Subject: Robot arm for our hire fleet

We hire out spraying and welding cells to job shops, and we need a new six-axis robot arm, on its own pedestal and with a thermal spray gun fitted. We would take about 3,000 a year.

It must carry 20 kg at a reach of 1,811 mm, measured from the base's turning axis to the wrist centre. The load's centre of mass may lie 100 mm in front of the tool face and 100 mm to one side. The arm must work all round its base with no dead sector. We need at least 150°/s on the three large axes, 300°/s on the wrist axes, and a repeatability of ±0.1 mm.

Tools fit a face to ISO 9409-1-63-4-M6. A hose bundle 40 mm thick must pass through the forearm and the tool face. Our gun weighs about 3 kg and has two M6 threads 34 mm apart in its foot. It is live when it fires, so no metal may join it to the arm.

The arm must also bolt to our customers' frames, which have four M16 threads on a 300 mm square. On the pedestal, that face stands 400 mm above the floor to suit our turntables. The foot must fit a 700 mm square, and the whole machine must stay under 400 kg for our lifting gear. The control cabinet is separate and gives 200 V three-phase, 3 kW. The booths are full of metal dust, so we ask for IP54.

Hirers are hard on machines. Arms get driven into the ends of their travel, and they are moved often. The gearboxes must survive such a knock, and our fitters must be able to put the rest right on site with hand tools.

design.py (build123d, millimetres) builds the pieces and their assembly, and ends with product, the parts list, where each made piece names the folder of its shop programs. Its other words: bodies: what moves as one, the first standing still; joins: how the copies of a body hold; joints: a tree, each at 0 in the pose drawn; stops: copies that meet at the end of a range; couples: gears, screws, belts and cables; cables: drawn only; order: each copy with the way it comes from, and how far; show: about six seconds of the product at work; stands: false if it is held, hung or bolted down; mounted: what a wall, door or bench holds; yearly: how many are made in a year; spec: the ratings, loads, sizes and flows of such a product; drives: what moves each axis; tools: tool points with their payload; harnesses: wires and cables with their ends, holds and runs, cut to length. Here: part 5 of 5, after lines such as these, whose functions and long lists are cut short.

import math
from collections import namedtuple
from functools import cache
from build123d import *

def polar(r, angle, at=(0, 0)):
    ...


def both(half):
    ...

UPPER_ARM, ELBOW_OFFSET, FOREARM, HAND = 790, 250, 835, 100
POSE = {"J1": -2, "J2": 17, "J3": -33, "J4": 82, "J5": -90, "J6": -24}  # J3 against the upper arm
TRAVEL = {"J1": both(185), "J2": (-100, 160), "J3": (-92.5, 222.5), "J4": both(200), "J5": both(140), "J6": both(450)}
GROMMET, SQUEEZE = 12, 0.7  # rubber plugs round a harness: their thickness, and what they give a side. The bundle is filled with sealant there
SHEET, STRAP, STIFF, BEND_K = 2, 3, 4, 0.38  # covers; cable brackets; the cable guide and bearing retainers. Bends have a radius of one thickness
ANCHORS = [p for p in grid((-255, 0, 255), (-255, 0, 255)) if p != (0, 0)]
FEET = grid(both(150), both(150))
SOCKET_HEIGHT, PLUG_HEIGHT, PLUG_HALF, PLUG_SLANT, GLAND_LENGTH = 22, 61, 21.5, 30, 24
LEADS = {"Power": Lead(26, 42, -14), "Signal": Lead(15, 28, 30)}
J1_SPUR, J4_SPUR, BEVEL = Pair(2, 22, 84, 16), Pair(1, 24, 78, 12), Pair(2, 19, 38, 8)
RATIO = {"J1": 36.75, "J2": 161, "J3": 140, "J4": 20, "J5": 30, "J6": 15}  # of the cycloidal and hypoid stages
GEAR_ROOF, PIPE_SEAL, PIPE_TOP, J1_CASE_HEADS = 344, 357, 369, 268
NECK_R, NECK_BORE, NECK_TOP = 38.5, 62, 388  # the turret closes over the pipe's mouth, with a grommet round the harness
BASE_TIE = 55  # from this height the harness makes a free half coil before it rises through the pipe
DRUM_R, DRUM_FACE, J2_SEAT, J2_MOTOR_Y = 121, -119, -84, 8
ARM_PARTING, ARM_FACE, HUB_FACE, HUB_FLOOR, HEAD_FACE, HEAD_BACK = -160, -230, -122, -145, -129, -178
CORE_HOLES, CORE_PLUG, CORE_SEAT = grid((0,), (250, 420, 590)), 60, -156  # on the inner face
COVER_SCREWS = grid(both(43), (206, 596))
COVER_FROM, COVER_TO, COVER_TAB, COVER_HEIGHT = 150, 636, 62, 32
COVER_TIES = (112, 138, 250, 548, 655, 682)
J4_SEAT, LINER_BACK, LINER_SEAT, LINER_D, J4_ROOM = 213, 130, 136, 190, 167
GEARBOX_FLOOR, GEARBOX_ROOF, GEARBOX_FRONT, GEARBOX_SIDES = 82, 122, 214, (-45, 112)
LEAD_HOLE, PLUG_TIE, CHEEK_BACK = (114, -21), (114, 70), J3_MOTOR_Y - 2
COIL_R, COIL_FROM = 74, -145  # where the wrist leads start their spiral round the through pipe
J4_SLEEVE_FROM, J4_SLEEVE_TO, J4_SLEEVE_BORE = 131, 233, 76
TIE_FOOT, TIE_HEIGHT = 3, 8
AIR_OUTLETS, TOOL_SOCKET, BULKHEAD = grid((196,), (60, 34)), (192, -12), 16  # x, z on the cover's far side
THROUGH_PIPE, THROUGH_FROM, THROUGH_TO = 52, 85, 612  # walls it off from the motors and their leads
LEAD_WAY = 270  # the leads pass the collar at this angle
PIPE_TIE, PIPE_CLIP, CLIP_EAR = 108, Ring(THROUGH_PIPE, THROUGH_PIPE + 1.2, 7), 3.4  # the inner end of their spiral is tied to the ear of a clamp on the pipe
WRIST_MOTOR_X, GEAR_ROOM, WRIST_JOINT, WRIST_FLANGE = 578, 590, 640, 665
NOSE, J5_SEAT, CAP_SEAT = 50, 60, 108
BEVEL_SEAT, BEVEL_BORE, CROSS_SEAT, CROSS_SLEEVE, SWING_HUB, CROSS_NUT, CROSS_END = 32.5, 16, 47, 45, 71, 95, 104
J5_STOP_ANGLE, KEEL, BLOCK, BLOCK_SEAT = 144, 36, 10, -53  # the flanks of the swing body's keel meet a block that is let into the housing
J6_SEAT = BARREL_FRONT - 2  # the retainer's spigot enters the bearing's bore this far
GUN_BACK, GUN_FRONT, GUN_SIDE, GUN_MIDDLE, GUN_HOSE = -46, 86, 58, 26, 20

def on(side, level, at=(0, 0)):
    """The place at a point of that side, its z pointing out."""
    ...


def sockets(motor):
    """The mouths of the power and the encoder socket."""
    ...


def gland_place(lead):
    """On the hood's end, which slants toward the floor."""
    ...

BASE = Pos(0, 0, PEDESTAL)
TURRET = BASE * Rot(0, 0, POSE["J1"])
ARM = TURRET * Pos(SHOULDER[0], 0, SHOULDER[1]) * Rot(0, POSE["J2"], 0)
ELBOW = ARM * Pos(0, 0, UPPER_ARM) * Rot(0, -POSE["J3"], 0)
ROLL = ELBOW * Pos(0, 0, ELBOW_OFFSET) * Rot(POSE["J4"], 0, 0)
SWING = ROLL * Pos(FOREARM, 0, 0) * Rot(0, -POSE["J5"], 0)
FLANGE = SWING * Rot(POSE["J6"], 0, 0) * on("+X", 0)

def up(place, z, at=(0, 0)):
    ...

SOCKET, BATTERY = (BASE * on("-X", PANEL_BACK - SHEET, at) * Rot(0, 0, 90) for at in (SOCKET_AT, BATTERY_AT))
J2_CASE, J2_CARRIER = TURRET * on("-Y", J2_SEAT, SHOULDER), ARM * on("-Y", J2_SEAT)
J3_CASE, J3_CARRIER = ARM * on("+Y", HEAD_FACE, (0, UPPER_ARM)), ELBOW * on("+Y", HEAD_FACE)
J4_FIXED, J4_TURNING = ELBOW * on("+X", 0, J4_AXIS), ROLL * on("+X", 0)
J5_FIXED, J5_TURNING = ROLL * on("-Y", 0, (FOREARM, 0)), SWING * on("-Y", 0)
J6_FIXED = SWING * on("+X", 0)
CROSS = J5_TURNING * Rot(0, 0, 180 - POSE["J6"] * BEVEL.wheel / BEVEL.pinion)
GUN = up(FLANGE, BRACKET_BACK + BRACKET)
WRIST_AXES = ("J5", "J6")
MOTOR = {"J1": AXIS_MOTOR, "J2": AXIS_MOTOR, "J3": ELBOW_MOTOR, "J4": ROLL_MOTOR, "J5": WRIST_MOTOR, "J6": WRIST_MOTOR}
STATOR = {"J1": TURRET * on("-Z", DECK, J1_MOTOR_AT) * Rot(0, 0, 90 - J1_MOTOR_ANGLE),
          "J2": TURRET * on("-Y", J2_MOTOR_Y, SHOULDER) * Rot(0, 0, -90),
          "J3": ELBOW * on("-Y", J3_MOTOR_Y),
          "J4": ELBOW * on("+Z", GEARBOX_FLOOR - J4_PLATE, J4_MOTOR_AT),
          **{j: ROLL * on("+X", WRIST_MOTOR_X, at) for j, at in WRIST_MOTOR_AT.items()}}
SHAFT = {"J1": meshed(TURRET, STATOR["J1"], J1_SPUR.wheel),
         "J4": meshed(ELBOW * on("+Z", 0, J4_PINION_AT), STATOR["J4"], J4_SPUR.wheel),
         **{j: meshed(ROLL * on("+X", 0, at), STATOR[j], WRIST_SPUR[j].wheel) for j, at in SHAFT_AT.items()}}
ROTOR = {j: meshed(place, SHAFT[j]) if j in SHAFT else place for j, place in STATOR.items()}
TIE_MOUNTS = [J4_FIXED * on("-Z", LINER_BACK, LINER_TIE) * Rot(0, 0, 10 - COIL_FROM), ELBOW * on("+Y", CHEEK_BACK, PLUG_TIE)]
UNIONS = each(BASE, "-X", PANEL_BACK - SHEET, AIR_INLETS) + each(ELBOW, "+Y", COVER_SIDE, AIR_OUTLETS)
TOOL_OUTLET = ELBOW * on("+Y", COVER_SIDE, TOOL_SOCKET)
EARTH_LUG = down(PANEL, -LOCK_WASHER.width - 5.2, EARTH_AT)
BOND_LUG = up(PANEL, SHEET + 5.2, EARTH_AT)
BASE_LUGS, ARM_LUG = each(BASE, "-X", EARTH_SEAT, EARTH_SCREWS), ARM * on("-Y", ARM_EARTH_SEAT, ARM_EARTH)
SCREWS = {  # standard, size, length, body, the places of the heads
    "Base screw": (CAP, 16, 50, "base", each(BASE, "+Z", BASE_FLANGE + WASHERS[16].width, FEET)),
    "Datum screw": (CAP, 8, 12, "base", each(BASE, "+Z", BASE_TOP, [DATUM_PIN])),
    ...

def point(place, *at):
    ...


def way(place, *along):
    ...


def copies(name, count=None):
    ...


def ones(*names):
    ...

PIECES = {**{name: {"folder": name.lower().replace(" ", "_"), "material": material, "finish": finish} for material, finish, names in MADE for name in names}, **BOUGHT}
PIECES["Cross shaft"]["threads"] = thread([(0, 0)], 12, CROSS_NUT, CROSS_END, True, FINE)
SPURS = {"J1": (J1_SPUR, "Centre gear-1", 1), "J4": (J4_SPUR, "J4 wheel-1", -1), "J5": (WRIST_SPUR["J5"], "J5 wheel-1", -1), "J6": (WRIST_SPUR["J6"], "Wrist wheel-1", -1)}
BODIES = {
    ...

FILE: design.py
    "elbow": ones("Elbow casing", "Elbow cover", "Rear cover", "J3 reducer carrier", "Cable bracket-2", "Stop buffer", "J4 motor plate", "J4 retainer",
                  "J4 bearing outer", "J4 seal", "J4 liner", "Tie mount", "Tool socket", "Socket nut", "Air union-3", "Air union-4", "Union nut-3", "Union nut-4",
                  *copies("Taper bearing outer", 2), "J4 O-ring", "Carrier O-ring-2", "J3 motor O-ring", "J3 load ring", "J3 stop sleeve", "Tie mount-2",
                  *copies("J3 dowel", 2), *copies("J4 plate dowel", 2), "Liner seal", "J3 stop washer", "Rear gasket", "Lead grommet"),
    "forearm": ones("Forearm", "Forearm cover", "J4 hypoid ring", "J4 bearing inner", "J4 sleeve", "Through pipe", "Pipe collar", "Pipe clip", "Rear seal", "Bearing keeper", "Wrist housing", "Wrist cap",
                    "J5 seal", "J5 bearing outer", *copies("Side plate", 2), *copies("Wrist dowel", 2), *copies("Shaft bearing outer", 4), *copies("Shaft shim", 4),
                    "J4 ring shim", *copies("J4 ring dowel", 2), "J4 wear sleeve", "J5 stop block", "Cover gasket", *copies("Side gasket", 2),
                    *copies("Cup spacer", 2), *copies("Clamp tube", 2), *copies("Wheel bearing outer", 2)),
    "swing": ones("Swing body", "J5 bearing inner", "J5 hypoid ring", "J6 bearing outer", "J6 retainer", "J6 seal", "Spindle seal", *copies("Cross bearing outer", 2),
                  "Cross sleeve", "Cross shim", "J5 ring shim", *copies("J5 ring dowel", 2), "J6 shim", "J5 wear sleeve", "Tail bearing outer"),
    "flange": ones("Tool flange", "J6 spindle", "Bevel wheel", "Bevel shim", "Spindle dowel", "J6 bearing inner", "Tool dowel", "Gun bracket", "Insulator", "Gun body", "Gun head", "Gun nozzle",
                   *copies("Insulator washer", 2), "Insulating pad", *copies("Insulating bush", 2), "Gun foot", "Tail sleeve", "Tail bearing inner"),
    "cross shaft": ones("Cross shaft", "J6 hypoid ring", "Bevel pinion", "Shaft washer-2", "Shaft nut-2", *copies("Cross key", 4), *copies("Gear shim", 2),
                        *copies("Cross bearing inner", 2), "Cone spacer"),
    "J1 shaft": ones("Centre gear", "J1 reducer input", "Centre bearing inner"),
    "J4 shaft": ones("J4 hypoid pinion", "J4 wheel", "J4 key", "Shaft washer", "Shaft nut", "Taper shim", *copies("Taper bearing inner", 2)),
    **{f"{j} shaft": ones(f"{j} hypoid pinion", SPURS[j][1], *[f"{n}-{k}" for n in ("Wrist key", "Wrist nut", "Shaft spacer", "Wheel bearing inner")],
                          f"Shaft bearing inner-{2 * k - 1}", f"Shaft bearing inner-{2 * k}") for k, j in enumerate(WRIST_AXES, 1)},
}
CARRIER = {"J1": "turret", "J2": "turret", "J3": "elbow", "J4": "elbow", "J5": "forearm", "J6": "forearm"}  # of each motor
ON_ROTOR = {"J1": "J1 pinion-1", "J2": "J2 reducer input-1", "J3": "J3 reducer input-1", "J4": "J4 pinion-1", "J5": "J5 pinion-1", "J6": "Wrist pinion-1"}
for j, body in CARRIER.items():
    BODIES[body] += ones(f"{j} motor stator", f"{j} motor brake", f"{j} motor encoder")
    BODIES[f"{j} rotor"] = ones(f"{j} motor rotor", ON_ROTOR[j], *[f"{j} end washer"] * (j in SHAFT))

for name, (_, _, _, body, _) in SCREWS.items():
    BODIES[body] += copies(name)


def hinge(name, parent, body, place):
    span = {"range": [end - POSE[name] for end in TRAVEL[name]]} if name in TRAVEL else {}
    return {"name": name, "type": "hinge", "on": parent, "moves": body, "at": point(place), "axis": way(place), **span}


JOINTS = [
    hinge("J1", "base", "turret", up(BASE, 270)), hinge("J2", "turret", "upper arm", ARM * on("+Y", J2_SEAT)),
    hinge("J3", "upper arm", "elbow", ELBOW * on("-Y", HEAD_FACE)), hinge("J4", "elbow", "forearm", up(J4_FIXED, J4_SEAT)),
    hinge("J5", "forearm", "swing", up(J5_FIXED, J5_SEAT)), hinge("J6", "swing", "flange", up(J6_FIXED, J6_SEAT)),
    hinge("cross shaft", "swing", "cross shaft", up(CROSS, CROSS_SEAT)),
    *[hinge(f"{j} shaft", CARRIER[j], f"{j} shaft", up(SHAFT[j], z)) for j, z in zip(SHAFT, (GEAR_ROOF, GEARBOX_ROOF, WRIST_JOINT, WRIST_JOINT))],
    *[hinge(f"{j} rotor", CARRIER[j], f"{j} rotor", STATOR[j]) for j in MOTOR],
]
STOPS = [{"joint": j, "at": end + over - POSE[j], "between": ones(*pair)}
         for j, overrun, pair in (("J2", 1, ("Upper arm", "J2 stop sleeve")), ("J3", 0.5, ("Upper arm", "J3 stop sleeve")), ("J5", J5_STOP_ANGLE - TRAVEL["J5"][1], ("Swing body", "J5 stop block")))
         for end, over in zip(TRAVEL[j], both(overrun))]
COUPLES = [
    {"follows": "cross shaft", "drive": "J6", "ratio": -BEVEL.wheel / BEVEL.pinion, "between": ones("Bevel pinion", "Bevel wheel")},
    *[{"follows": follower, "drive": j, "ratio": RATIO[j], "between": ones(f"{j} reducer input", f"{j} reducer carrier"), "unit": True}
      for j, follower in (("J1", "J1 shaft"), ("J2", "J2 rotor"), ("J3", "J3 rotor"))],
    *[{"follows": f"{j} shaft", "drive": drive, "ratio": RATIO[j], "between": ones(f"{j} hypoid pinion", f"{j} hypoid ring"), "unit": True}
      for j, drive in (("J4", "J4"), ("J5", "J5"), ("J6", "cross shaft"))],
    *[{"follows": f"{j} rotor", "drive": f"{j} shaft", "ratio": sense * pair.wheel / pair.pinion, "between": [ON_ROTOR[j], wheel]} for j, (pair, wheel, sense) in SPURS.items()],
]
RATINGS = {"J1": (980, 2450, 195), "J2": (1220, 3060, 175), "J3": (412, 1030, 180), "J4": (78, 230, 360), "J5": (60, 150, 360), "J6": (32, 96, 550)}


# ---------------------------------------------------------------- order of assembly
def put(place, travel, *names):
    """Pieces that come in along the place's z, from the side that the sign of travel gives."""
    return {"put": ones(*names), "from": way(place, 0, 0, math.copysign(1, travel)), "travel": abs(travel)}


def first(*names):
    return {"put": ones(*names)}


def led(frame, moves, *names):
    return {"put": ones(*names), "path": [way(frame, *move) for move in moves]}


def driven(*names):
    """Screws, a step for those that point the same way."""
    order = []
    for name in names:
        sets = {}
        for copy, place in zip(copies(name), SCREWS[name][4]):
            sets.setdefault(tuple(round(v, 3) for v in way(place)), (place, []))[1].append(copy)
        order += [put(place, SCREWS[name][2] + 4, *some) for place, some in sets.values()]
    return order


def group(name, *order):
    return {"group": name, "steps": list(order)}


def rings(name, k=1):
    return f"{name} inner-{k}", f"{name} outer-{k}"


def motor_group(j):
    return group(f"{j} drive", first(*[f"{j} motor {part}" for part in ("stator", "rotor", "brake", "encoder")]), put(ROTOR[j], 60, ON_ROTOR[j]),
                 *[put(ROTOR[j], 20, f"{j} end washer")] * (j in SHAFT), *driven(f"{j} end screw"))


def reducer_group(j, place):
    return group(f"{j} reducer", first(f"{j} reducer case", f"{j} reducer carrier"), put(place, 40, f"{j} seal"), put(place, -50, f"{j} O-ring"))


def cartridge_group(j, k):
    return group(f"{j} cartridge", first(f"{j} hypoid pinion"), put(SHAFT[j], -170, *rings("Shaft bearing", 2 * k - 1)), put(SHAFT[j], -160, f"Cup spacer-{k}"),
                 put(SHAFT[j], -160, *rings("Shaft bearing", 2 * k)), put(SHAFT[j], -150, f"Shaft spacer-{k}", f"Clamp tube-{k}"), put(SHAFT[j], -60, *rings("Wheel bearing", k)))


# The J4 plate, the J4, J5 and J6 motors, the wrist joint, the wrist cap, the J6 retainer and the tool flange go on with flange sealant
OUTSIDE = ARM * on("-Y", 0)
ORDER = [
    first("Floor plate"), put(BASE, 50, "Column"), put(BASE, 50, "Top plate"), *[put(BASE, 40, *copies(f"Anchor {part}", len(ANCHORS))) for part in ("stud", "washer", "nut")],
    group("J1 reducer", first("J1 reducer case", "J1 reducer carrier", "J1 reducer input"), put(BASE, -30, "J1 seal"), put(BASE, 40, "J1 O-ring"),
          put(BASE, 30, "Centre gear"), *driven("Centre gear screw"), put(BASE, 30, *rings("Centre bearing"))),
    group("foot", first("Base"), put(BASE, 20, "Carrier O-ring"), put(BASE, -230, "Pipe O-ring"), *driven("Datum screw")),
    group("waist", first("Turret"), put(BASE, -80, "Pipe seal"), put(BASE, -90, "@J1 reducer"), *driven("J1 case screw"), put(BASE, -100, "@foot"), *driven("J1 carrier screw"),
          put(BASE, -400, "Cable pipe"), put(BASE, -230, "Base bracket"), *driven("Pipe screw")),
    put(BASE, 60, "@waist"), put(BASE, 20, *copies("Base washer", len(FEET))), *driven("Base screw"),
    motor_group("J1"), put(BASE, 300, "Motor O-ring"), put(BASE, 300, "@J1 drive"), *driven("J1 motor screw", "J1 grease plug"),
    reducer_group("J2", J2_CASE), put(OUTSIDE, 130, "@J2 reducer"), *driven("J2 case screw"),
    motor_group("J2"), put(OUTSIDE, -40, "Motor O-ring-2"), put(OUTSIDE, -260, "@J2 drive"), *driven("J2 motor screw"),
    put(BASE, 200, "Cable bracket"), *driven("Flank screw"),
    put(BASE, 220, "Cable guide"), *driven("Guide screw", "J2 grease plug"), put(OUTSIDE, 20, "Type plate"), *driven("Type plate screw"),
    put(OUTSIDE, 80, "J2 stop post"), put(OUTSIDE, 50, "J2 stop sleeve"), put(OUTSIDE, 20, "J2 stop washer"), *driven("J2 stop screw"),
    reducer_group("J3", J3_CASE), group("upper arm", first("Upper arm"), put(OUTSIDE, -40, "Hub O-ring", *copies("Core plug", len(CORE_HOLES))),
                                        put(OUTSIDE, -80, "@J3 reducer"), *driven("J3 case screw")),
    put(OUTSIDE, 40, "Hub dowel"), put(OUTSIDE, 120, "@upper arm"), *driven("Hub screw", "Arm grease plug"),
    group("cross shaft", first("Cross shaft"), led(CROSS, [(20, 0, 0)], "Cross key-1"), led(CROSS, [(-20, 0, 0)], "Cross key-2"),
          put(CROSS, 90, "Bevel pinion"), put(CROSS, 80, "Gear shim")),
    group("tool flange", first("J6 retainer"), put(FLANGE, 30, "J6 seal"), put(FLANGE, 30, "Tool flange")),
    group("spindle", first("J6 spindle"), put(FLANGE, 50, "Spindle dowel"), put(FLANGE, -120, "Bevel shim"), put(FLANGE, -120, "Bevel wheel"), put(FLANGE, 30, *rings("J6 bearing")),
          put(FLANGE, 30, "@tool flange"), *driven("Spindle screw")),
    group("cross cartridge", first("Cross sleeve"), put(CROSS, -30, *rings("Cross bearing", 1)), put(CROSS, 30, "Cone spacer"), put(CROSS, 30, *rings("Cross bearing", 2))),
    group("tail", first("Tail sleeve"), put(FLANGE, 20, *rings("Tail bearing"))),
    group("hand", first("Swing body"), put(CROSS, 40, *copies("J5 ring dowel", 2)), put(CROSS, 40, "J5 wear sleeve"),
          led(SWING, [(0, 65.5, 0), (120, 0, 0)], "@cross shaft"), put(CROSS, 70, "@cross cartridge"),
          put(CROSS, 40, "Cross shim", "Gear shim-2"), led(CROSS, [(4, 0, 0), (0, 0, 40)], "Cross key-3"),
          led(CROSS, [(-4, 0, 0), (0, 0, 40)], "Cross key-4"), put(FLANGE, 30, "J6 shim"), put(FLANGE, 150, "@spindle"),
          *driven("J6 retainer screw"), put(FLANGE, -40, "@tail"), put(FLANGE, -30, "Spindle seal"), *driven("J6 grease plug")),
    cartridge_group("J5", 1), cartridge_group("J6", 2),
    group("wrist", first("Wrist housing"), put(J4_TURNING, -130, *copies("Shaft shim", 2)),
          put(CROSS, -30, "J5 seal"), put(CROSS, 80, *rings("J5 bearing")), put(CROSS, -50, "J5 stop block"), *driven("J5 outer screw", "J5 stop screw"),
          put(CROSS, -100, "@hand"), put(CROSS, 70, "J5 ring shim"), put(CROSS, 70, "J5 hypoid ring"), *driven("J5 inner screw"),
          put(CROSS, 70, "J6 hypoid ring"), put(CROSS, 50, "Shaft washer-2"),
          put(CROSS, 50, "Shaft nut-2"), put(J4_TURNING, -200, "@J5 cartridge"), put(J4_TURNING, -220, "@J6 cartridge"), put(J4_TURNING, -60, "Shaft shim-3", "Shaft shim-4"),
          put(J4_TURNING, -60, "Bearing keeper"), *driven("Keeper screw"), *[led(SHAFT[j], [(15, 0, 0)], f"Wrist key-{k}") for k, j in enumerate(WRIST_AXES, 1)],
          put(J4_TURNING, -60, "J5 wheel", "Wrist wheel"), put(J4_TURNING, -20, *copies("Wrist nut", 2)), put(CROSS, 40, "Wrist cap"), *driven("Wrist cap screw", "Hypoid grease plug")),
    motor_group("J5"), motor_group("J6"),
    group("forearm", first("Forearm"), put(J4_TURNING, -40, *copies("J4 ring dowel", 2)), put(J4_TURNING, -60, "J4 sleeve", "J4 wear sleeve"), put(J4_TURNING, -500, "Through pipe"),
          *[led(ROLL, [(-48, 0, 0), (0, -120, 0)], f"@{j} drive") for j in WRIST_AXES],
          *driven("J5 motor screw", "J6 motor screw"), put(J4_TURNING, 30, *copies("Wrist dowel", 2)),
          put(J4_TURNING, 70, "@wrist"), *[led(ROLL, [(40, 0, 0), (0, 60, 0)], copy) for copy in copies("Wrist screw")], *driven("Wrist grease plug")),
    group("elbow", first("Elbow casing"), put(OUTSIDE, 50, "Carrier O-ring-2", "Stop buffer"), put(OUTSIDE, 50, "J3 stop sleeve"), put(OUTSIDE, 20, "J3 stop washer"), *driven("J3 stop screw"),
          put(ELBOW, -30, *copies("J4 plate dowel", 2))),
    put(OUTSIDE, -40, *copies("J3 dowel", 2)), put(OUTSIDE, -60, "@elbow"), put(OUTSIDE, -60, "J3 motor O-ring", "J3 load ring"), *driven("J3 carrier screw"),
    put(OUTSIDE, 60, "Cable bracket-2"), *driven("Elbow bracket screw"), motor_group("J3"), put(OUTSIDE, -280, "@J3 drive"), *driven("J3 motor screw", "J3 grease plug"),
    put(J4_FIXED, -140, *rings("J4 bearing")), *driven("J4 outer screw"), put(J4_FIXED, 30, "J4 seal"), put(J4_FIXED, 160, "@forearm"),
    put(J4_FIXED, -120, "J4 ring shim"), put(J4_FIXED, -120, "J4 hypoid ring"), *driven("J4 inner screw"),
    group("J4 cartridge", first("J4 hypoid pinion"), put(ELBOW, -80, "Taper shim"), put(ELBOW, -80, *rings("Taper bearing", 2)), put(ELBOW, -80, "J4 retainer"),
          put(ELBOW, -80, *rings("Taper bearing", 1))),
    put(ELBOW, -150, "@J4 cartridge"), *driven("J4 retainer screw"),
    led(SHAFT["J4"], [(10, 0, 0), (0, 0, -60)], "J4 key"),
    put(ELBOW, -60, "J4 wheel"), put(ELBOW, -30, "Shaft washer"), put(ELBOW, -30, "Shaft nut"),
    group("liner", first("J4 liner"), put(J4_FIXED, 30, "J4 O-ring", "Liner seal")), put(J4_FIXED, -140, "@liner"), *driven("Liner screw"), put(J4_FIXED, -60, "Tie mount"), *driven("Liner tie screw"),
    put(J4_FIXED, -80, "Pipe collar"), put(J4_FIXED, -40, "Pipe clip"), put(ELBOW, -14, "Lead grommet"), put(OUTSIDE, -20, "Tie mount-2"), *driven("Plug tie screw"),
    motor_group("J4"), put(ELBOW, -160, "J4 motor plate"), *driven("J4 plate screw"), put(ELBOW, -200, "@J4 drive"), *driven("J4 motor screw", "J4 grease plug"),
    *driven("Base earth screw", "Arm earth screw"), put(TURRET, 30, "J1 grommet"),
    group("panel", first("Connector plate"), put(SOCKET, 40, "Base socket", "Battery box", *copies("Air union", 2)), put(SOCKET, -30, "Earth nut-3"), *driven("Socket screw", "Earth bolt"),
          put(SOCKET, 30, "Earth lock washer"), put(SOCKET, 30, "Earth nut"), put(SOCKET, -30, *copies("Union nut", 2))),
    group("elbow cover", first("Elbow cover"), put(TOOL_OUTLET, 30, "Tool socket", "Air union-3", "Air union-4"), put(TOOL_OUTLET, -30, "Socket nut", "Union nut-3", "Union nut-4")),
    put(SOCKET, 20, "Panel gasket"), put(SOCKET, 40, "@panel"), *driven("Panel screw"),
    put(OUTSIDE, 60, "Arm cover"), put(OUTSIDE, 40, *copies("Cover lock washer", len(COVER_SCREWS))), *driven("Arm cover screw"),
    put(OUTSIDE, -220, "Motor hood"), *driven("Hood screw"), put(J4_FIXED, 100, "@elbow cover"), *driven("Elbow cover screw"),
    put(J4_FIXED, -30, "Rear gasket"), put(J4_FIXED, -30, "Rear cover"), *driven("Rear cover screw"), put(J4_FIXED, -30, "Rear seal"),
    put(CROSS, 40, "Cover gasket"), put(CROSS, 40, "Forearm cover"), *driven("Forearm cover screw"),
    put(ROLL, 20, "Side gasket-1"), put(ROLL, -20, "Side gasket-2"), put(ROLL, 20, "Side plate-1"), put(ROLL, -20, "Side plate-2"), *driven("Side plate screw"),
    group("gun", first("Gun bracket"), put(GUN, 30, "Insulating pad"), *driven("Pad screw"), put(GUN, 30, "Gun foot", "Gun body", "Gun head", "Gun nozzle"), put(GUN, -30, "Insulator"),
          put(GUN, -50, *copies("Insulating bush", 2)), put(GUN, -30, *copies("Insulator washer", 2)), *driven("Insulator screw")),
    put(GUN, 20, "Tool dowel"), put(GUN, 60, "@gun"), *driven("Tool screw"), put(SOCKET, 40, "Controller plug"), put(SOCKET, 30, "Earth nut-2"),
]
PRESSED = [
    ("J1 seal", "J1 reducer case"), ("J2 seal", "J2 reducer case"), ("J3 seal", "J3 reducer case"), ("Pipe seal", "Turret"), ("J4 seal", "Elbow casing"),
    ("Liner seal", "J4 liner"), ("J5 seal", "Wrist housing"), ("J6 seal", "J6 retainer"), ("Spindle seal", "Swing body"),
    ("Pipe collar", "J4 sleeve"), ("J1 grommet", "Turret"), ("Lead grommet", "Elbow casing"), ("Rear seal", "Through pipe"),
    ("J4 wear sleeve", "Forearm"), ("J5 wear sleeve", "Swing body"), ("J2 stop sleeve", "J2 stop post"), ("J3 stop sleeve", "Stop buffer"),
    ("Centre bearing inner", "Centre gear"), ("Hub dowel", "J2 reducer carrier"), ("Spindle dowel", "J6 spindle"),
    ("Tool dowel", "Tool flange"), ("Bevel pinion", "Cross shaft"), ("Tail sleeve", "J6 spindle"), ("Tail bearing inner", "Tail sleeve"),
    *[(pin, seat) for name, seat in (("Wrist dowel", "Forearm"), ("J3 dowel", "J3 reducer carrier"), ("J4 plate dowel", "Elbow casing"),
                                     ("J4 ring dowel", "Forearm"), ("J5 ring dowel", "Swing body")) for pin in copies(name, 2)],
]

# ---------------------------------------------------------------- wiring
# Every rail comes from the cabinet, which has its breaker and fuses, through the base socket; the cabinet's stop chain cuts the first two.
#   Motors:   200 V three-phase, one amplifier an axis: J1 and J2 15 A, J3 6 A, J4 to J6 2.4 A; three times that for seconds.
#   Brakes:   90 V DC from the brake outputs, 0.3 A each.
#   Encoders: 5 V, 0.25 A each, and a serial pair whose screen has its own pin from the encoder to the amplifier; 6 V from the battery box keeps their counts.
#   Tool:     24 V, 0.7 A, and ten signals to the socket on the elbow; two air lines beside them.
#   Earth:    from the earth bolt and from the socket to the base casting; from the socket to every motor and to the upper arm.
# The socket's six places take two modules of 4 x 40 A, 830 V; one of 20 x 16 A, 500 V, which fills two; one of 17 x 10 A, 160 V; and one of 36 x 4 A, 32 V.
# With the two earth contacts of its frame that makes 83 contacts, of which 80 are used. Motors and brakes go on in one lead, and signals in another.
# The main harness reaches J1 to J4. It is plugged to the wrist harness, for J5 and J6, behind the elbow cover.
# The wrist harness takes the roll of J4 as a spiral behind the rear cover, and then lies still along the through pipe.
POWER = {"J1": "AWG10", "J2": "AWG10", "J3": "1.5 mm2", "J4": "0.5 mm2", "J5": "0.5 mm2", "J6": "0.5 mm2"}
HEAVY = ("J1", "J2")  # these have 40 A contacts, and a plug of their own for the brake


def socket(copy, by, place, at, out, row):
    return {"on": copy, "by": by, "at": point(place, *at), "out": way(place, *out), "row": way(place, *row), "keyed": "by coding ribs and labels"}


def motor_ends(*joints):
    ends = {}
    for j in joints:
        (x, _, z), encoder = sockets(MOTOR[j])
        plugs = [("p", "brake", "Powerpole 2x2", (x, -7, z)), ("b", "brake", "Micro-Fit 2x1", (x, 10, z))] if j in HEAVY else [("p", "brake", "Mini-Fit 2x3", (x, 0, z))]
        for end, part, by, at in [*plugs, ("e", "encoder", "Micro-Fit 2x3", encoder)]:
            ends[j + end] = socket(f"{j} motor {part}-1", by, STATOR[j], at, (0, 0, -1) if j in WRIST_AXES else (1, 0, 0), (0, 1, 0))
    return ends


def elbow_plugs(out, mate):
    """Sealed inline pairs: for each motor an M-coded M12 (5 + PE, 630 V, 8 A, the earth contact leading), and one pair for both encoders."""
    return {end: {"by": by, "body": "elbow", "at": point(ELBOW, 135, LEAD_HOLE[1], z), "out": way(ELBOW, out, 0, 0), "row": way(ELBOW), "mates": f"{mate}.{end}", "keyed": "by coloured rings and labels"}
            for end, by, z in (("J5w", "M12 power 6", -42), ("J6w", "M12 power 6", -20), ("we", "M8 12", 0))}


def gland_end(name, contacts):
    place = up(SOCKET, SOCKET_HEIGHT) * gland_place(LEADS[name])
    return {"on": "Base socket-1", "drawn": "Controller plug-1", "by": f"heavy-duty {contacts}", "at": point(place, 0, 0, GLAND_LENGTH), "out": way(place)}


def lug(copy, size, place, out):
    return {"on": copy, "by": f"ring M{size}", "at": point(place), "out": out, "row": way(place)}


def hold(place, at, along, tie=None, **more):
    return {**({"tie": tie} if tie else {}), "at": point(place, *at), "along": way(place, *Vector(along).normalized()), **more}


def via(place, *points):
    return [point(place, *p) for p in points]


def sleeved(*run, cover="sleeve"):
    return {"via": list(run), "cover": cover}


def leads(j, start, end):
    """The wires and the serial pair of one axis. start and end name the pins: U, V, W, earth, brake twice; 5 V, 0 V, 6 V, data twice, screen."""
    gauge, amps = POWER[j], MOTOR[j].amps
    kinds = [*[(phase, f"{gauge} flex 600 V {colour}", amps) for phase, colour in zip("UVW", ("red", "white", "black"))], ("PE", f"{gauge} flex 600 V green-yellow", 0),
             ("BRAKE+", "AWG22 flex orange", 0.3), ("BRAKE-", "AWG22 flex blue", 0.3), ("5V", "AWG22 flex red", 0.25), ("0V", "AWG22 flex black", 0.25), ("6V", "AWG26 flex yellow", 0.01)]
    wires = [[net if net in ("PE", "0V", "6V") else f"{j}_{net}", a, b, size, load] for (net, size, load), a, b in zip(kinds, start, end)]
    cores = [[f"{j}_{net}", a.split(".")[1], b.split(".")[1], colour, 0.02] for net, colour, a, b in zip(("DATA+", "DATA-", "SCREEN"), ("white", "brown", "screen"), start[-3:], end[-3:])]
    return wires, {"kind": "2x0.14 screened twisted pair torsion robot cable", "d": 2.8, "from": start[-1].split(".")[0], "to": end[-1].split(".")[0], "cores": cores}


def pins(end, count, block=0):
    return [f"{end}.{block * count + k + 1}" for k in range(count)]


def at_base(k):
    signal, power = pins("signal", 5, k), pins("heavy", 4, k) if k < len(HEAVY) else pins("power", 4, k - len(HEAVY))
    brake = pins("power", 2, 8 + k) if k < len(HEAVY) else pins("brakes", 2, k - len(HEAVY))
    return power + brake + signal[:2] + pins("battery", 1, k) + signal[2:]


def at_motor(j):
    return (pins(f"{j}p", 4) + pins(f"{j}b", 2) if j in HEAVY else pins(f"{j}p", 6)) + pins(f"{j}e", 6)


def at_elbow(j):
    return [f"{j}w.{pin}" for pin in (1, 2, 3, 6, 4, 5)] + pins("we", 6, j == "J6")  # 6 is the earth contact


MAIN_LEADS = [leads(j, at_base(k), at_elbow(j) if j in WRIST_AXES else at_motor(j)) for k, j in enumerate(MOTOR)]
WRIST_LEADS = [leads(j, at_elbow(j), at_motor(j)) for j in WRIST_AXES]
UNDER_COVER = ARM_FACE - COVER_HEIGHT + STRAP + 11.5
TOOL_NETS = ["24V", "24V_RETURN", *[f"{kind}{k}" for kind in ("IN", "OUT") for k in range(1, 6)]]
TOOL_WIRES = [[net, a, b, "AWG24 flex grey", 0.7 if "24V" in net else 0.05] for net, a, b in zip(TOOL_NETS, pins("brakes", 14)[8:] + pins("signal", 6, 5), pins("tool", 12))]
EARTH_WIRES = [["PE", "heavy.9", "frame.1", "AWG10 flex 600 V green-yellow"], ["PE", "heavy.10", "arm.1", "1.5 mm2 flex 600 V green-yellow"]]
LEAD_R = (THROUGH_PIPE + J4_SLEEVE_BORE) / 4
SPIRAL = [(*polar(COIL_R - 3.5 * k, COIL_FROM - 74 * k), 122 - 1.25 * k) for k in range(1, 12)]


def lead_cores(wires):
    return [[net, str(pin), str(pin), size, amps] for pin, (net, size, amps) in enumerate(wires, 1)]


POWER_CORES = [(net, size, amps) for wires, _ in MAIN_LEADS for net, _, _, size, amps in wires[:6]] + [("PE", size, 0) for _, _, _, size in EARTH_WIRES]
SIGNAL_CORES = [(net, size, amps) for net, _, _, size, amps in [w for wires, pair in MAIN_LEADS for w in wires[6:8] + pair["cores"]] + TOOL_WIRES]


def hose(d, finish, past_elbow, on_gun):
    """A line of the booth."""
    return {"d": d, "finish": finish, "through": [*[["elbow", p] for p in via(ELBOW, *past_elbow)],
                                                  *[["flange", p] for p in via(GUN, *on_gun[:-1])], ["flange", point(GUN, *on_gun[-1]), way(GUN, 0, 1, 0)]]}


HOSES = [hose(14, "#b8323a rubber", [(-102, 200, 232), (-15, 200, 174), (200, 195, 66), (364, 165, 42), (480, 145, 40), (593, 140, 114)],
              [(72, -176, 36), (128, -84, 28), (137, GUN_HOSE, GUN_MIDDLE)]),
         hose(14, "#27476e rubber", [(-94, 215, 240), (-12, 215, 174), (204, 210, 52), (364, 170, 22), (508, 145, 24), (612, 140, 92)], [(44, -164, 36), (90, GUN_BACK, GUN_MIDDLE)]),
         hose(9, "#d5dee4 plastic", [(-117, 200, 216), (-15, 200, 155), (201, 195, 40), (364, 160, 4), (508, 160, 14), (612, 158, 86)], [(34, -160, 52), (70, GUN_BACK, 38)]),
         *[{"d": 7, "finish": "black rubber", "through": [["flange", p] for p in via(GUN, *loop)]} for loop in (  # powder to both ports, drawn from the back of the gun on
             [(66, GUN_BACK, 14), (52, -76, 30), (16, -58, 42), (-11, 8, 41), (-44, 89, 43), (-6, 152, 35), (36, 144, 28), (62, 135, GUN_MIDDLE)],
             [(112, GUN_BACK, 42), (116, -130, 48), (169, -110, 40), (181, -34, 30), (160, 70, 30), (158, 126, 26), (126, 135, GUN_MIDDLE)])]]
HARNESSES = [
    {"name": "Main", "after": "J4 grease plug-2",
     "ends": {**{end: socket("Base socket-1", by, SOCKET, (*at, -14), (0, 0, -1), (0, 1, 0))
                 for end, by, at in (("heavy", "Powerpole 2x5", (-7, -26)), ("power", "Mini-Fit 2x10", (-8, 26)), ("brakes", "Micro-Fit 2x7", (10, -32)), ("signal", "Micro-Fit 2x18", (10, 20)))},
              "frame": lug("Base earth screw-2", 6, BASE_LUGS[1], [0, -1, 0]), "arm": lug("Arm earth screw-1", 5, ARM_LUG, way(ARM, 0, -0.28, -0.96)),
              **{f"air{k}": {"on": f"Air union-{k}", "by": "fitting", "at": point(place, 0, 0, -BULKHEAD), "out": way(place, 0, 0, -1)} for k, place in enumerate(UNIONS, 1)},
              "tool": socket("Tool socket-1", "M12 12", TOOL_OUTLET, (0, 0, -BULKHEAD), (0, 0, -1), (0, 1, 0)),
              "battery": socket("Battery box-1", "Micro-Fit 2x6", BATTERY, (0, 0, -12), (0, 0, -1), (0, 1, 0)),
              **motor_ends("J1", "J2", "J3", "J4"), **elbow_plugs(1, "Wrist")},
     "holds": {"panel": hold(BASE, (-80, -5, 58), (1, 0.5, -0.5)),
               "base": hold(BASE, (0, 40, BASE_TIE), (1, 0, 0), "Base bracket-1"),
               "neck": hold(TURRET, (0, 0, NECK_TOP - GROMMET / 2), (0, 0, 1), by="J1 grommet-1", after="J1 grommet-1"),
               "pipe": hold(TURRET, (0, -6, 470), (0, 0, 1), "Cable guide-1"),
               "motors": hold(TURRET, (45, 70, 500), (0, 1, -0.3)),
               "guide": hold(TURRET, (-50, -62, 488), (-0.3, 0, -1), "Cable guide-1"),
               "flank": hold(TURRET, (-102, -72, 402), (-0.5, 0, -0.85), "Cable bracket-1"),
               **{f"arm{k}": hold(ARM, (0, UNDER_COVER, COVER_TIES[k]), (0, 0, 1), "Arm cover-1", after="J4 grease plug-2") for k in range(len(COVER_TIES))},
               "lower cuff": hold(ARM, (0, UNDER_COVER, COVER_TIES[0] - 32), (0, 0, 1)), "upper cuff": hold(ARM, (0, UNDER_COVER, COVER_TIES[5] + 28), (0, 0, 1)),
               "cheek": hold(ELBOW, (186.5, -106, 58), (0, 0.8, -0.6), "Cable bracket-2"),
               "elbow": hold(ELBOW, (190, -40, 38), (0, 1, -0.2))},
     "runs": [*[[end, length, "panel"] for end, length in (("heavy", 130), ("power", 135), ("brakes", 125), ("signal", 115), ("battery", 95), ("air1", 105), ("air2", 110), ("frame", 105))],
              ["panel", 100, "base"], sleeved("base", 640, *via(BASE, (90, 10, 45), (75, -65, 50), (0, -55, 95), (0, 0, 190)), "neck", 91, "pipe"),
              sleeved("pipe", 155, *via(TURRET, (16, -8, 520), (36, 20, 530)), "motors"), ["motors", 100, "J1p"], ["motors", 75, "J1b"], ["motors", 110, *via(TURRET, (40, 125, 525)), "J1e"],
              sleeved("motors", 190, *via(TURRET, (65, 110, 450), (115, 125, 414)), "J2p"), sleeved("motors", 200, *via(TURRET, (65, 110, 450), (115, 125, 418)), "J2b"),
              sleeved("motors", 205, *via(TURRET, (62, 130, 460), (110, 162, 432)), "J2e"),
              sleeved("pipe", 160, *via(TURRET, (-20, -36, 536)), "guide", 105, "flank", cover="sleeve 30"),
              sleeved("flank", 628, *via(TURRET, (-135, -125, 355), (-95, -225, 318), (-8, -285, 312), (80, -300, 355), (132, -268, 481)), "lower cuff", cover="grey sleeve 40"),
              sleeved("lower cuff", 32, "arm0", 26, "arm1", cover="grey spiral"), sleeved("arm1", 113, "arm2", 299, "arm3", 108, "arm4", cover="grey sleeve"),
              sleeved("arm4", 27, "arm5", 28, "upper cuff", cover="grey spiral"), ["arm", 80, "arm1"],
              sleeved("upper cuff", 545, *via(ARM, (-15, -275, 765)), *via(ELBOW, (50, -305, 10), (195, -245, 60), (238, -172, 96)), "cheek", cover="grey sleeve 36"),
              sleeved("cheek", 72, "elbow", cover="grey sleeve"), ["elbow", 110, *via(ELBOW, (198, 10, 10)), "J4p"], ["elbow", 140, *via(ELBOW, (198, 5, -20)), "J4e"],
              ["elbow", 150, "air3"], ["elbow", 145, "air4"], ["elbow", 120, "tool"],
              sleeved("elbow", 230, *via(ELBOW, (175, 60, 30), (140, 92, 15)), "J3p"), sleeved("elbow", 260, *via(ELBOW, (175, 60, 45), (130, 100, 25)), "J3e"),
              sleeved("elbow", 95, "J5w"), sleeved("elbow", 75, "J6w"), sleeved("elbow", 55, "we")],
     "wires": [w for wires, _ in MAIN_LEADS for w in wires] + [["0V", pin, at_base(k)[7], "AWG26 flex black", 0.01] for k, pin in enumerate(pins("battery", 6, 1))] + TOOL_WIRES + EARTH_WIRES,
     "cables": [pair for _, pair in MAIN_LEADS] + [{"kind": "black PU hose 6x4", "d": 6, "from": f"air{k}", "to": f"air{k + 2}"} for k in (1, 2)]},
    {"name": "Wrist", "after": "Liner tie screw-1",
     "ends": {**elbow_plugs(-1, "Main"), **motor_ends(*WRIST_AXES)},
     "holds": {"plugs": hold(TIE_MOUNTS[1], (0, 13.5, TIE_HEIGHT + 6), (0, -1, 0), "Tie mount-2", after="Plug tie screw-1"),
               "grommet": hold(ELBOW, (*LEAD_HOLE, GEARBOX_FLOOR + GROMMET / 2), (0, 0, 1), by="Lead grommet-1", after="Lead grommet-1"),
               "liner": hold(TIE_MOUNTS[0], (0, 13.5, TIE_HEIGHT + 5), (0, 1, 0), "Tie mount-1"),
               "hub": hold(J4_TURNING, (LEAD_R + CLIP_EAR + 0.5, 0, PIPE_TIE), (0.2, -1, 0), "Pipe clip-1"),
               "collar": hold(J4_TURNING, (*polar(LEAD_R, LEAD_WAY), J4_SLEEVE_FROM + GROMMET / 2), (0, 0, 1), by="Pipe collar-1"),
               "forearm": hold(J4_TURNING, (-LEAD_R, 0, 360), (0, 0, 1), by="tape", on="Through pipe-1")},
     "runs": [sleeved("J5w", 130, "plugs"), sleeved("J6w", 112, "plugs"), sleeved("we", 100, "plugs"), sleeved("plugs", 31.5, "grommet", 155, *via(ELBOW, (*LEAD_HOLE, 150)), "liner"),
              sleeved("liner", 845, *via(J4_FIXED, *SPIRAL), "hub", 70, "collar"), sleeved("collar", 232, *via(J4_TURNING, (*polar(LEAD_R, 225), 250)), "forearm"),
              *[["forearm", length, f"{j}{end}"] for j in WRIST_AXES for end, length in (("p", 95), ("e", 80))]],
     "wires": [w for wires, _ in WRIST_LEADS for w in wires], "cables": [pair for _, pair in WRIST_LEADS]},
    {"name": "Earth bond", "after": "Base earth screw-1",
     "ends": {"bolt": lug("Earth bolt-1", 6, BOND_LUG, [0, 1, 0]), "frame": lug("Base earth screw-1", 6, BASE_LUGS[0], [0, -1, 0])},
     "runs": [["bolt", 130, "frame"]], "wires": [["PE", "bolt.1", "frame.1", "6 mm2 flex green-yellow"]]},
    # The leads go on to the cabinet; they are cut off at the floor
    {"name": "Power lead",
     "ends": {"plug": gland_end("Power", len(POWER_CORES)), "tray": {"by": "open", "at": [-335, 5, 45], "out": [1, 0, 0.5]}},
     "runs": [["plug", 590, [-310, 14, 420], [-285, 12, 275], [-250, 10, 140], "tray"]],
     "cables": [{"kind": "hybrid motor and brake cable 600 V", "d": LEADS["Power"].d, "from": "plug", "to": "tray", "cores": lead_cores(POWER_CORES)}]},
    {"name": "Signal lead",
     "ends": {"plug": gland_end("Signal", len(SIGNAL_CORES)), "tray": {"by": "open", "at": [-335, -40, 45], "out": [1, 0, 0.5]}},
     "runs": [["plug", 580, [-310, -30, 420], [-285, -34, 275], [-245, -38, 140], "tray"]],
     "cables": [{"kind": "hybrid signal cable with screened pairs of 0.14 mm2", "d": LEADS["Signal"].d, "from": "plug", "to": "tray", "cores": lead_cores(SIGNAL_CORES)}]},
    {"name": "Earth lead", "after": "Controller plug-1",
     "ends": {"bolt": lug("Earth bolt-1", 6, EARTH_LUG, [0, -1, 0]),
              "tray": {"by": "open", "at": [-325, -110, 14], "out": [0.8, -0.4, 0.45]}},
     "runs": [["bolt", 522, [-212, -115, 394], [-243, -125, 241], [-241, -140, 108], "tray"]], "wires": [["PE", "bolt.1", "tray.1", "6 mm2 green-yellow"]]},
]

product = {
    "name": "Six-axis hollow-wrist robot arm, 20 kg, 1811 mm, on a pedestal",
    "yearly": 3000,
    "pieces": PIECES,
    "bodies": BODIES,
    "joins": [[*ones("Column", "Floor plate"), "weld"], [*ones("Top plate", "Column"), "weld"],  # MAG fillet welds all round
              *[[plug, "Upper arm-1", "glue"] for plug in copies("Core plug", len(CORE_HOLES))],  # retaining compound
              *[[*ones(tube, "Forearm"), "glue"] for tube in ("J4 sleeve", "Through pipe")],  # retaining compound, which also seals
              [*ones("Pipe clip", "Through pipe"), "crimp"], *[[*ones(*pair), "press"] for pair in PRESSED]],
    "joints": JOINTS,
    "stops": STOPS,
    "couples": COUPLES,
    "drives": [{"joint": j, "by": ones(f"{j} motor stator", f"{j} motor rotor"), "rated": rated, "peak": peak, "speed": speed, "brake": True, **({"with": "J5"} if j == "J6" else {})}
               for j, (rated, peak, speed) in RATINGS.items()],
    "tools": [{"on": "Tool flange-1", "at": point(FLANGE, 0, 0, HAND), "payload_kg": 20}],
    "harnesses": HARNESSES,
    "cables": HOSES,
    "order": ORDER,
    "show": [
        {"move": {"J1": 40, "J2": -15, "J3": 25, "J4": -82, "J5": 60, "J6": 60}, "seconds": 1.5},
        {"move": {"J1": 25, "J2": 15, "J3": 20, "J4": -82, "J5": 145, "J6": 200}, "seconds": 1},
        {"move": {"J1": -25, "J2": 15, "J3": 20, "J4": -82, "J5": 145, "J6": 200}, "seconds": 1.2, "steady": True},
        {"move": {"J1": 25, "J2": 25, "J3": 35, "J4": -70, "J5": 130, "J6": 190}, "seconds": 1.2, "steady": True},
        {"move": dict.fromkeys(POSE, 0), "seconds": 1.5}],
    "stands": False,
    "mounted": ["Floor plate-1", *copies("Anchor stud", len(ANCHORS))],
    "spec": {"grams": 250000 + 93000 + 3500,
             "volts": 200, "watts": 3000, "ip": 54,
             "mates": [["Tool flange-1", "PCD 63"], ["Base-1", "holes 300"]],
             "loads": [{"on": "Tool flange-1", "newtons": 200, "way": [0, 0, -1]}]},
}
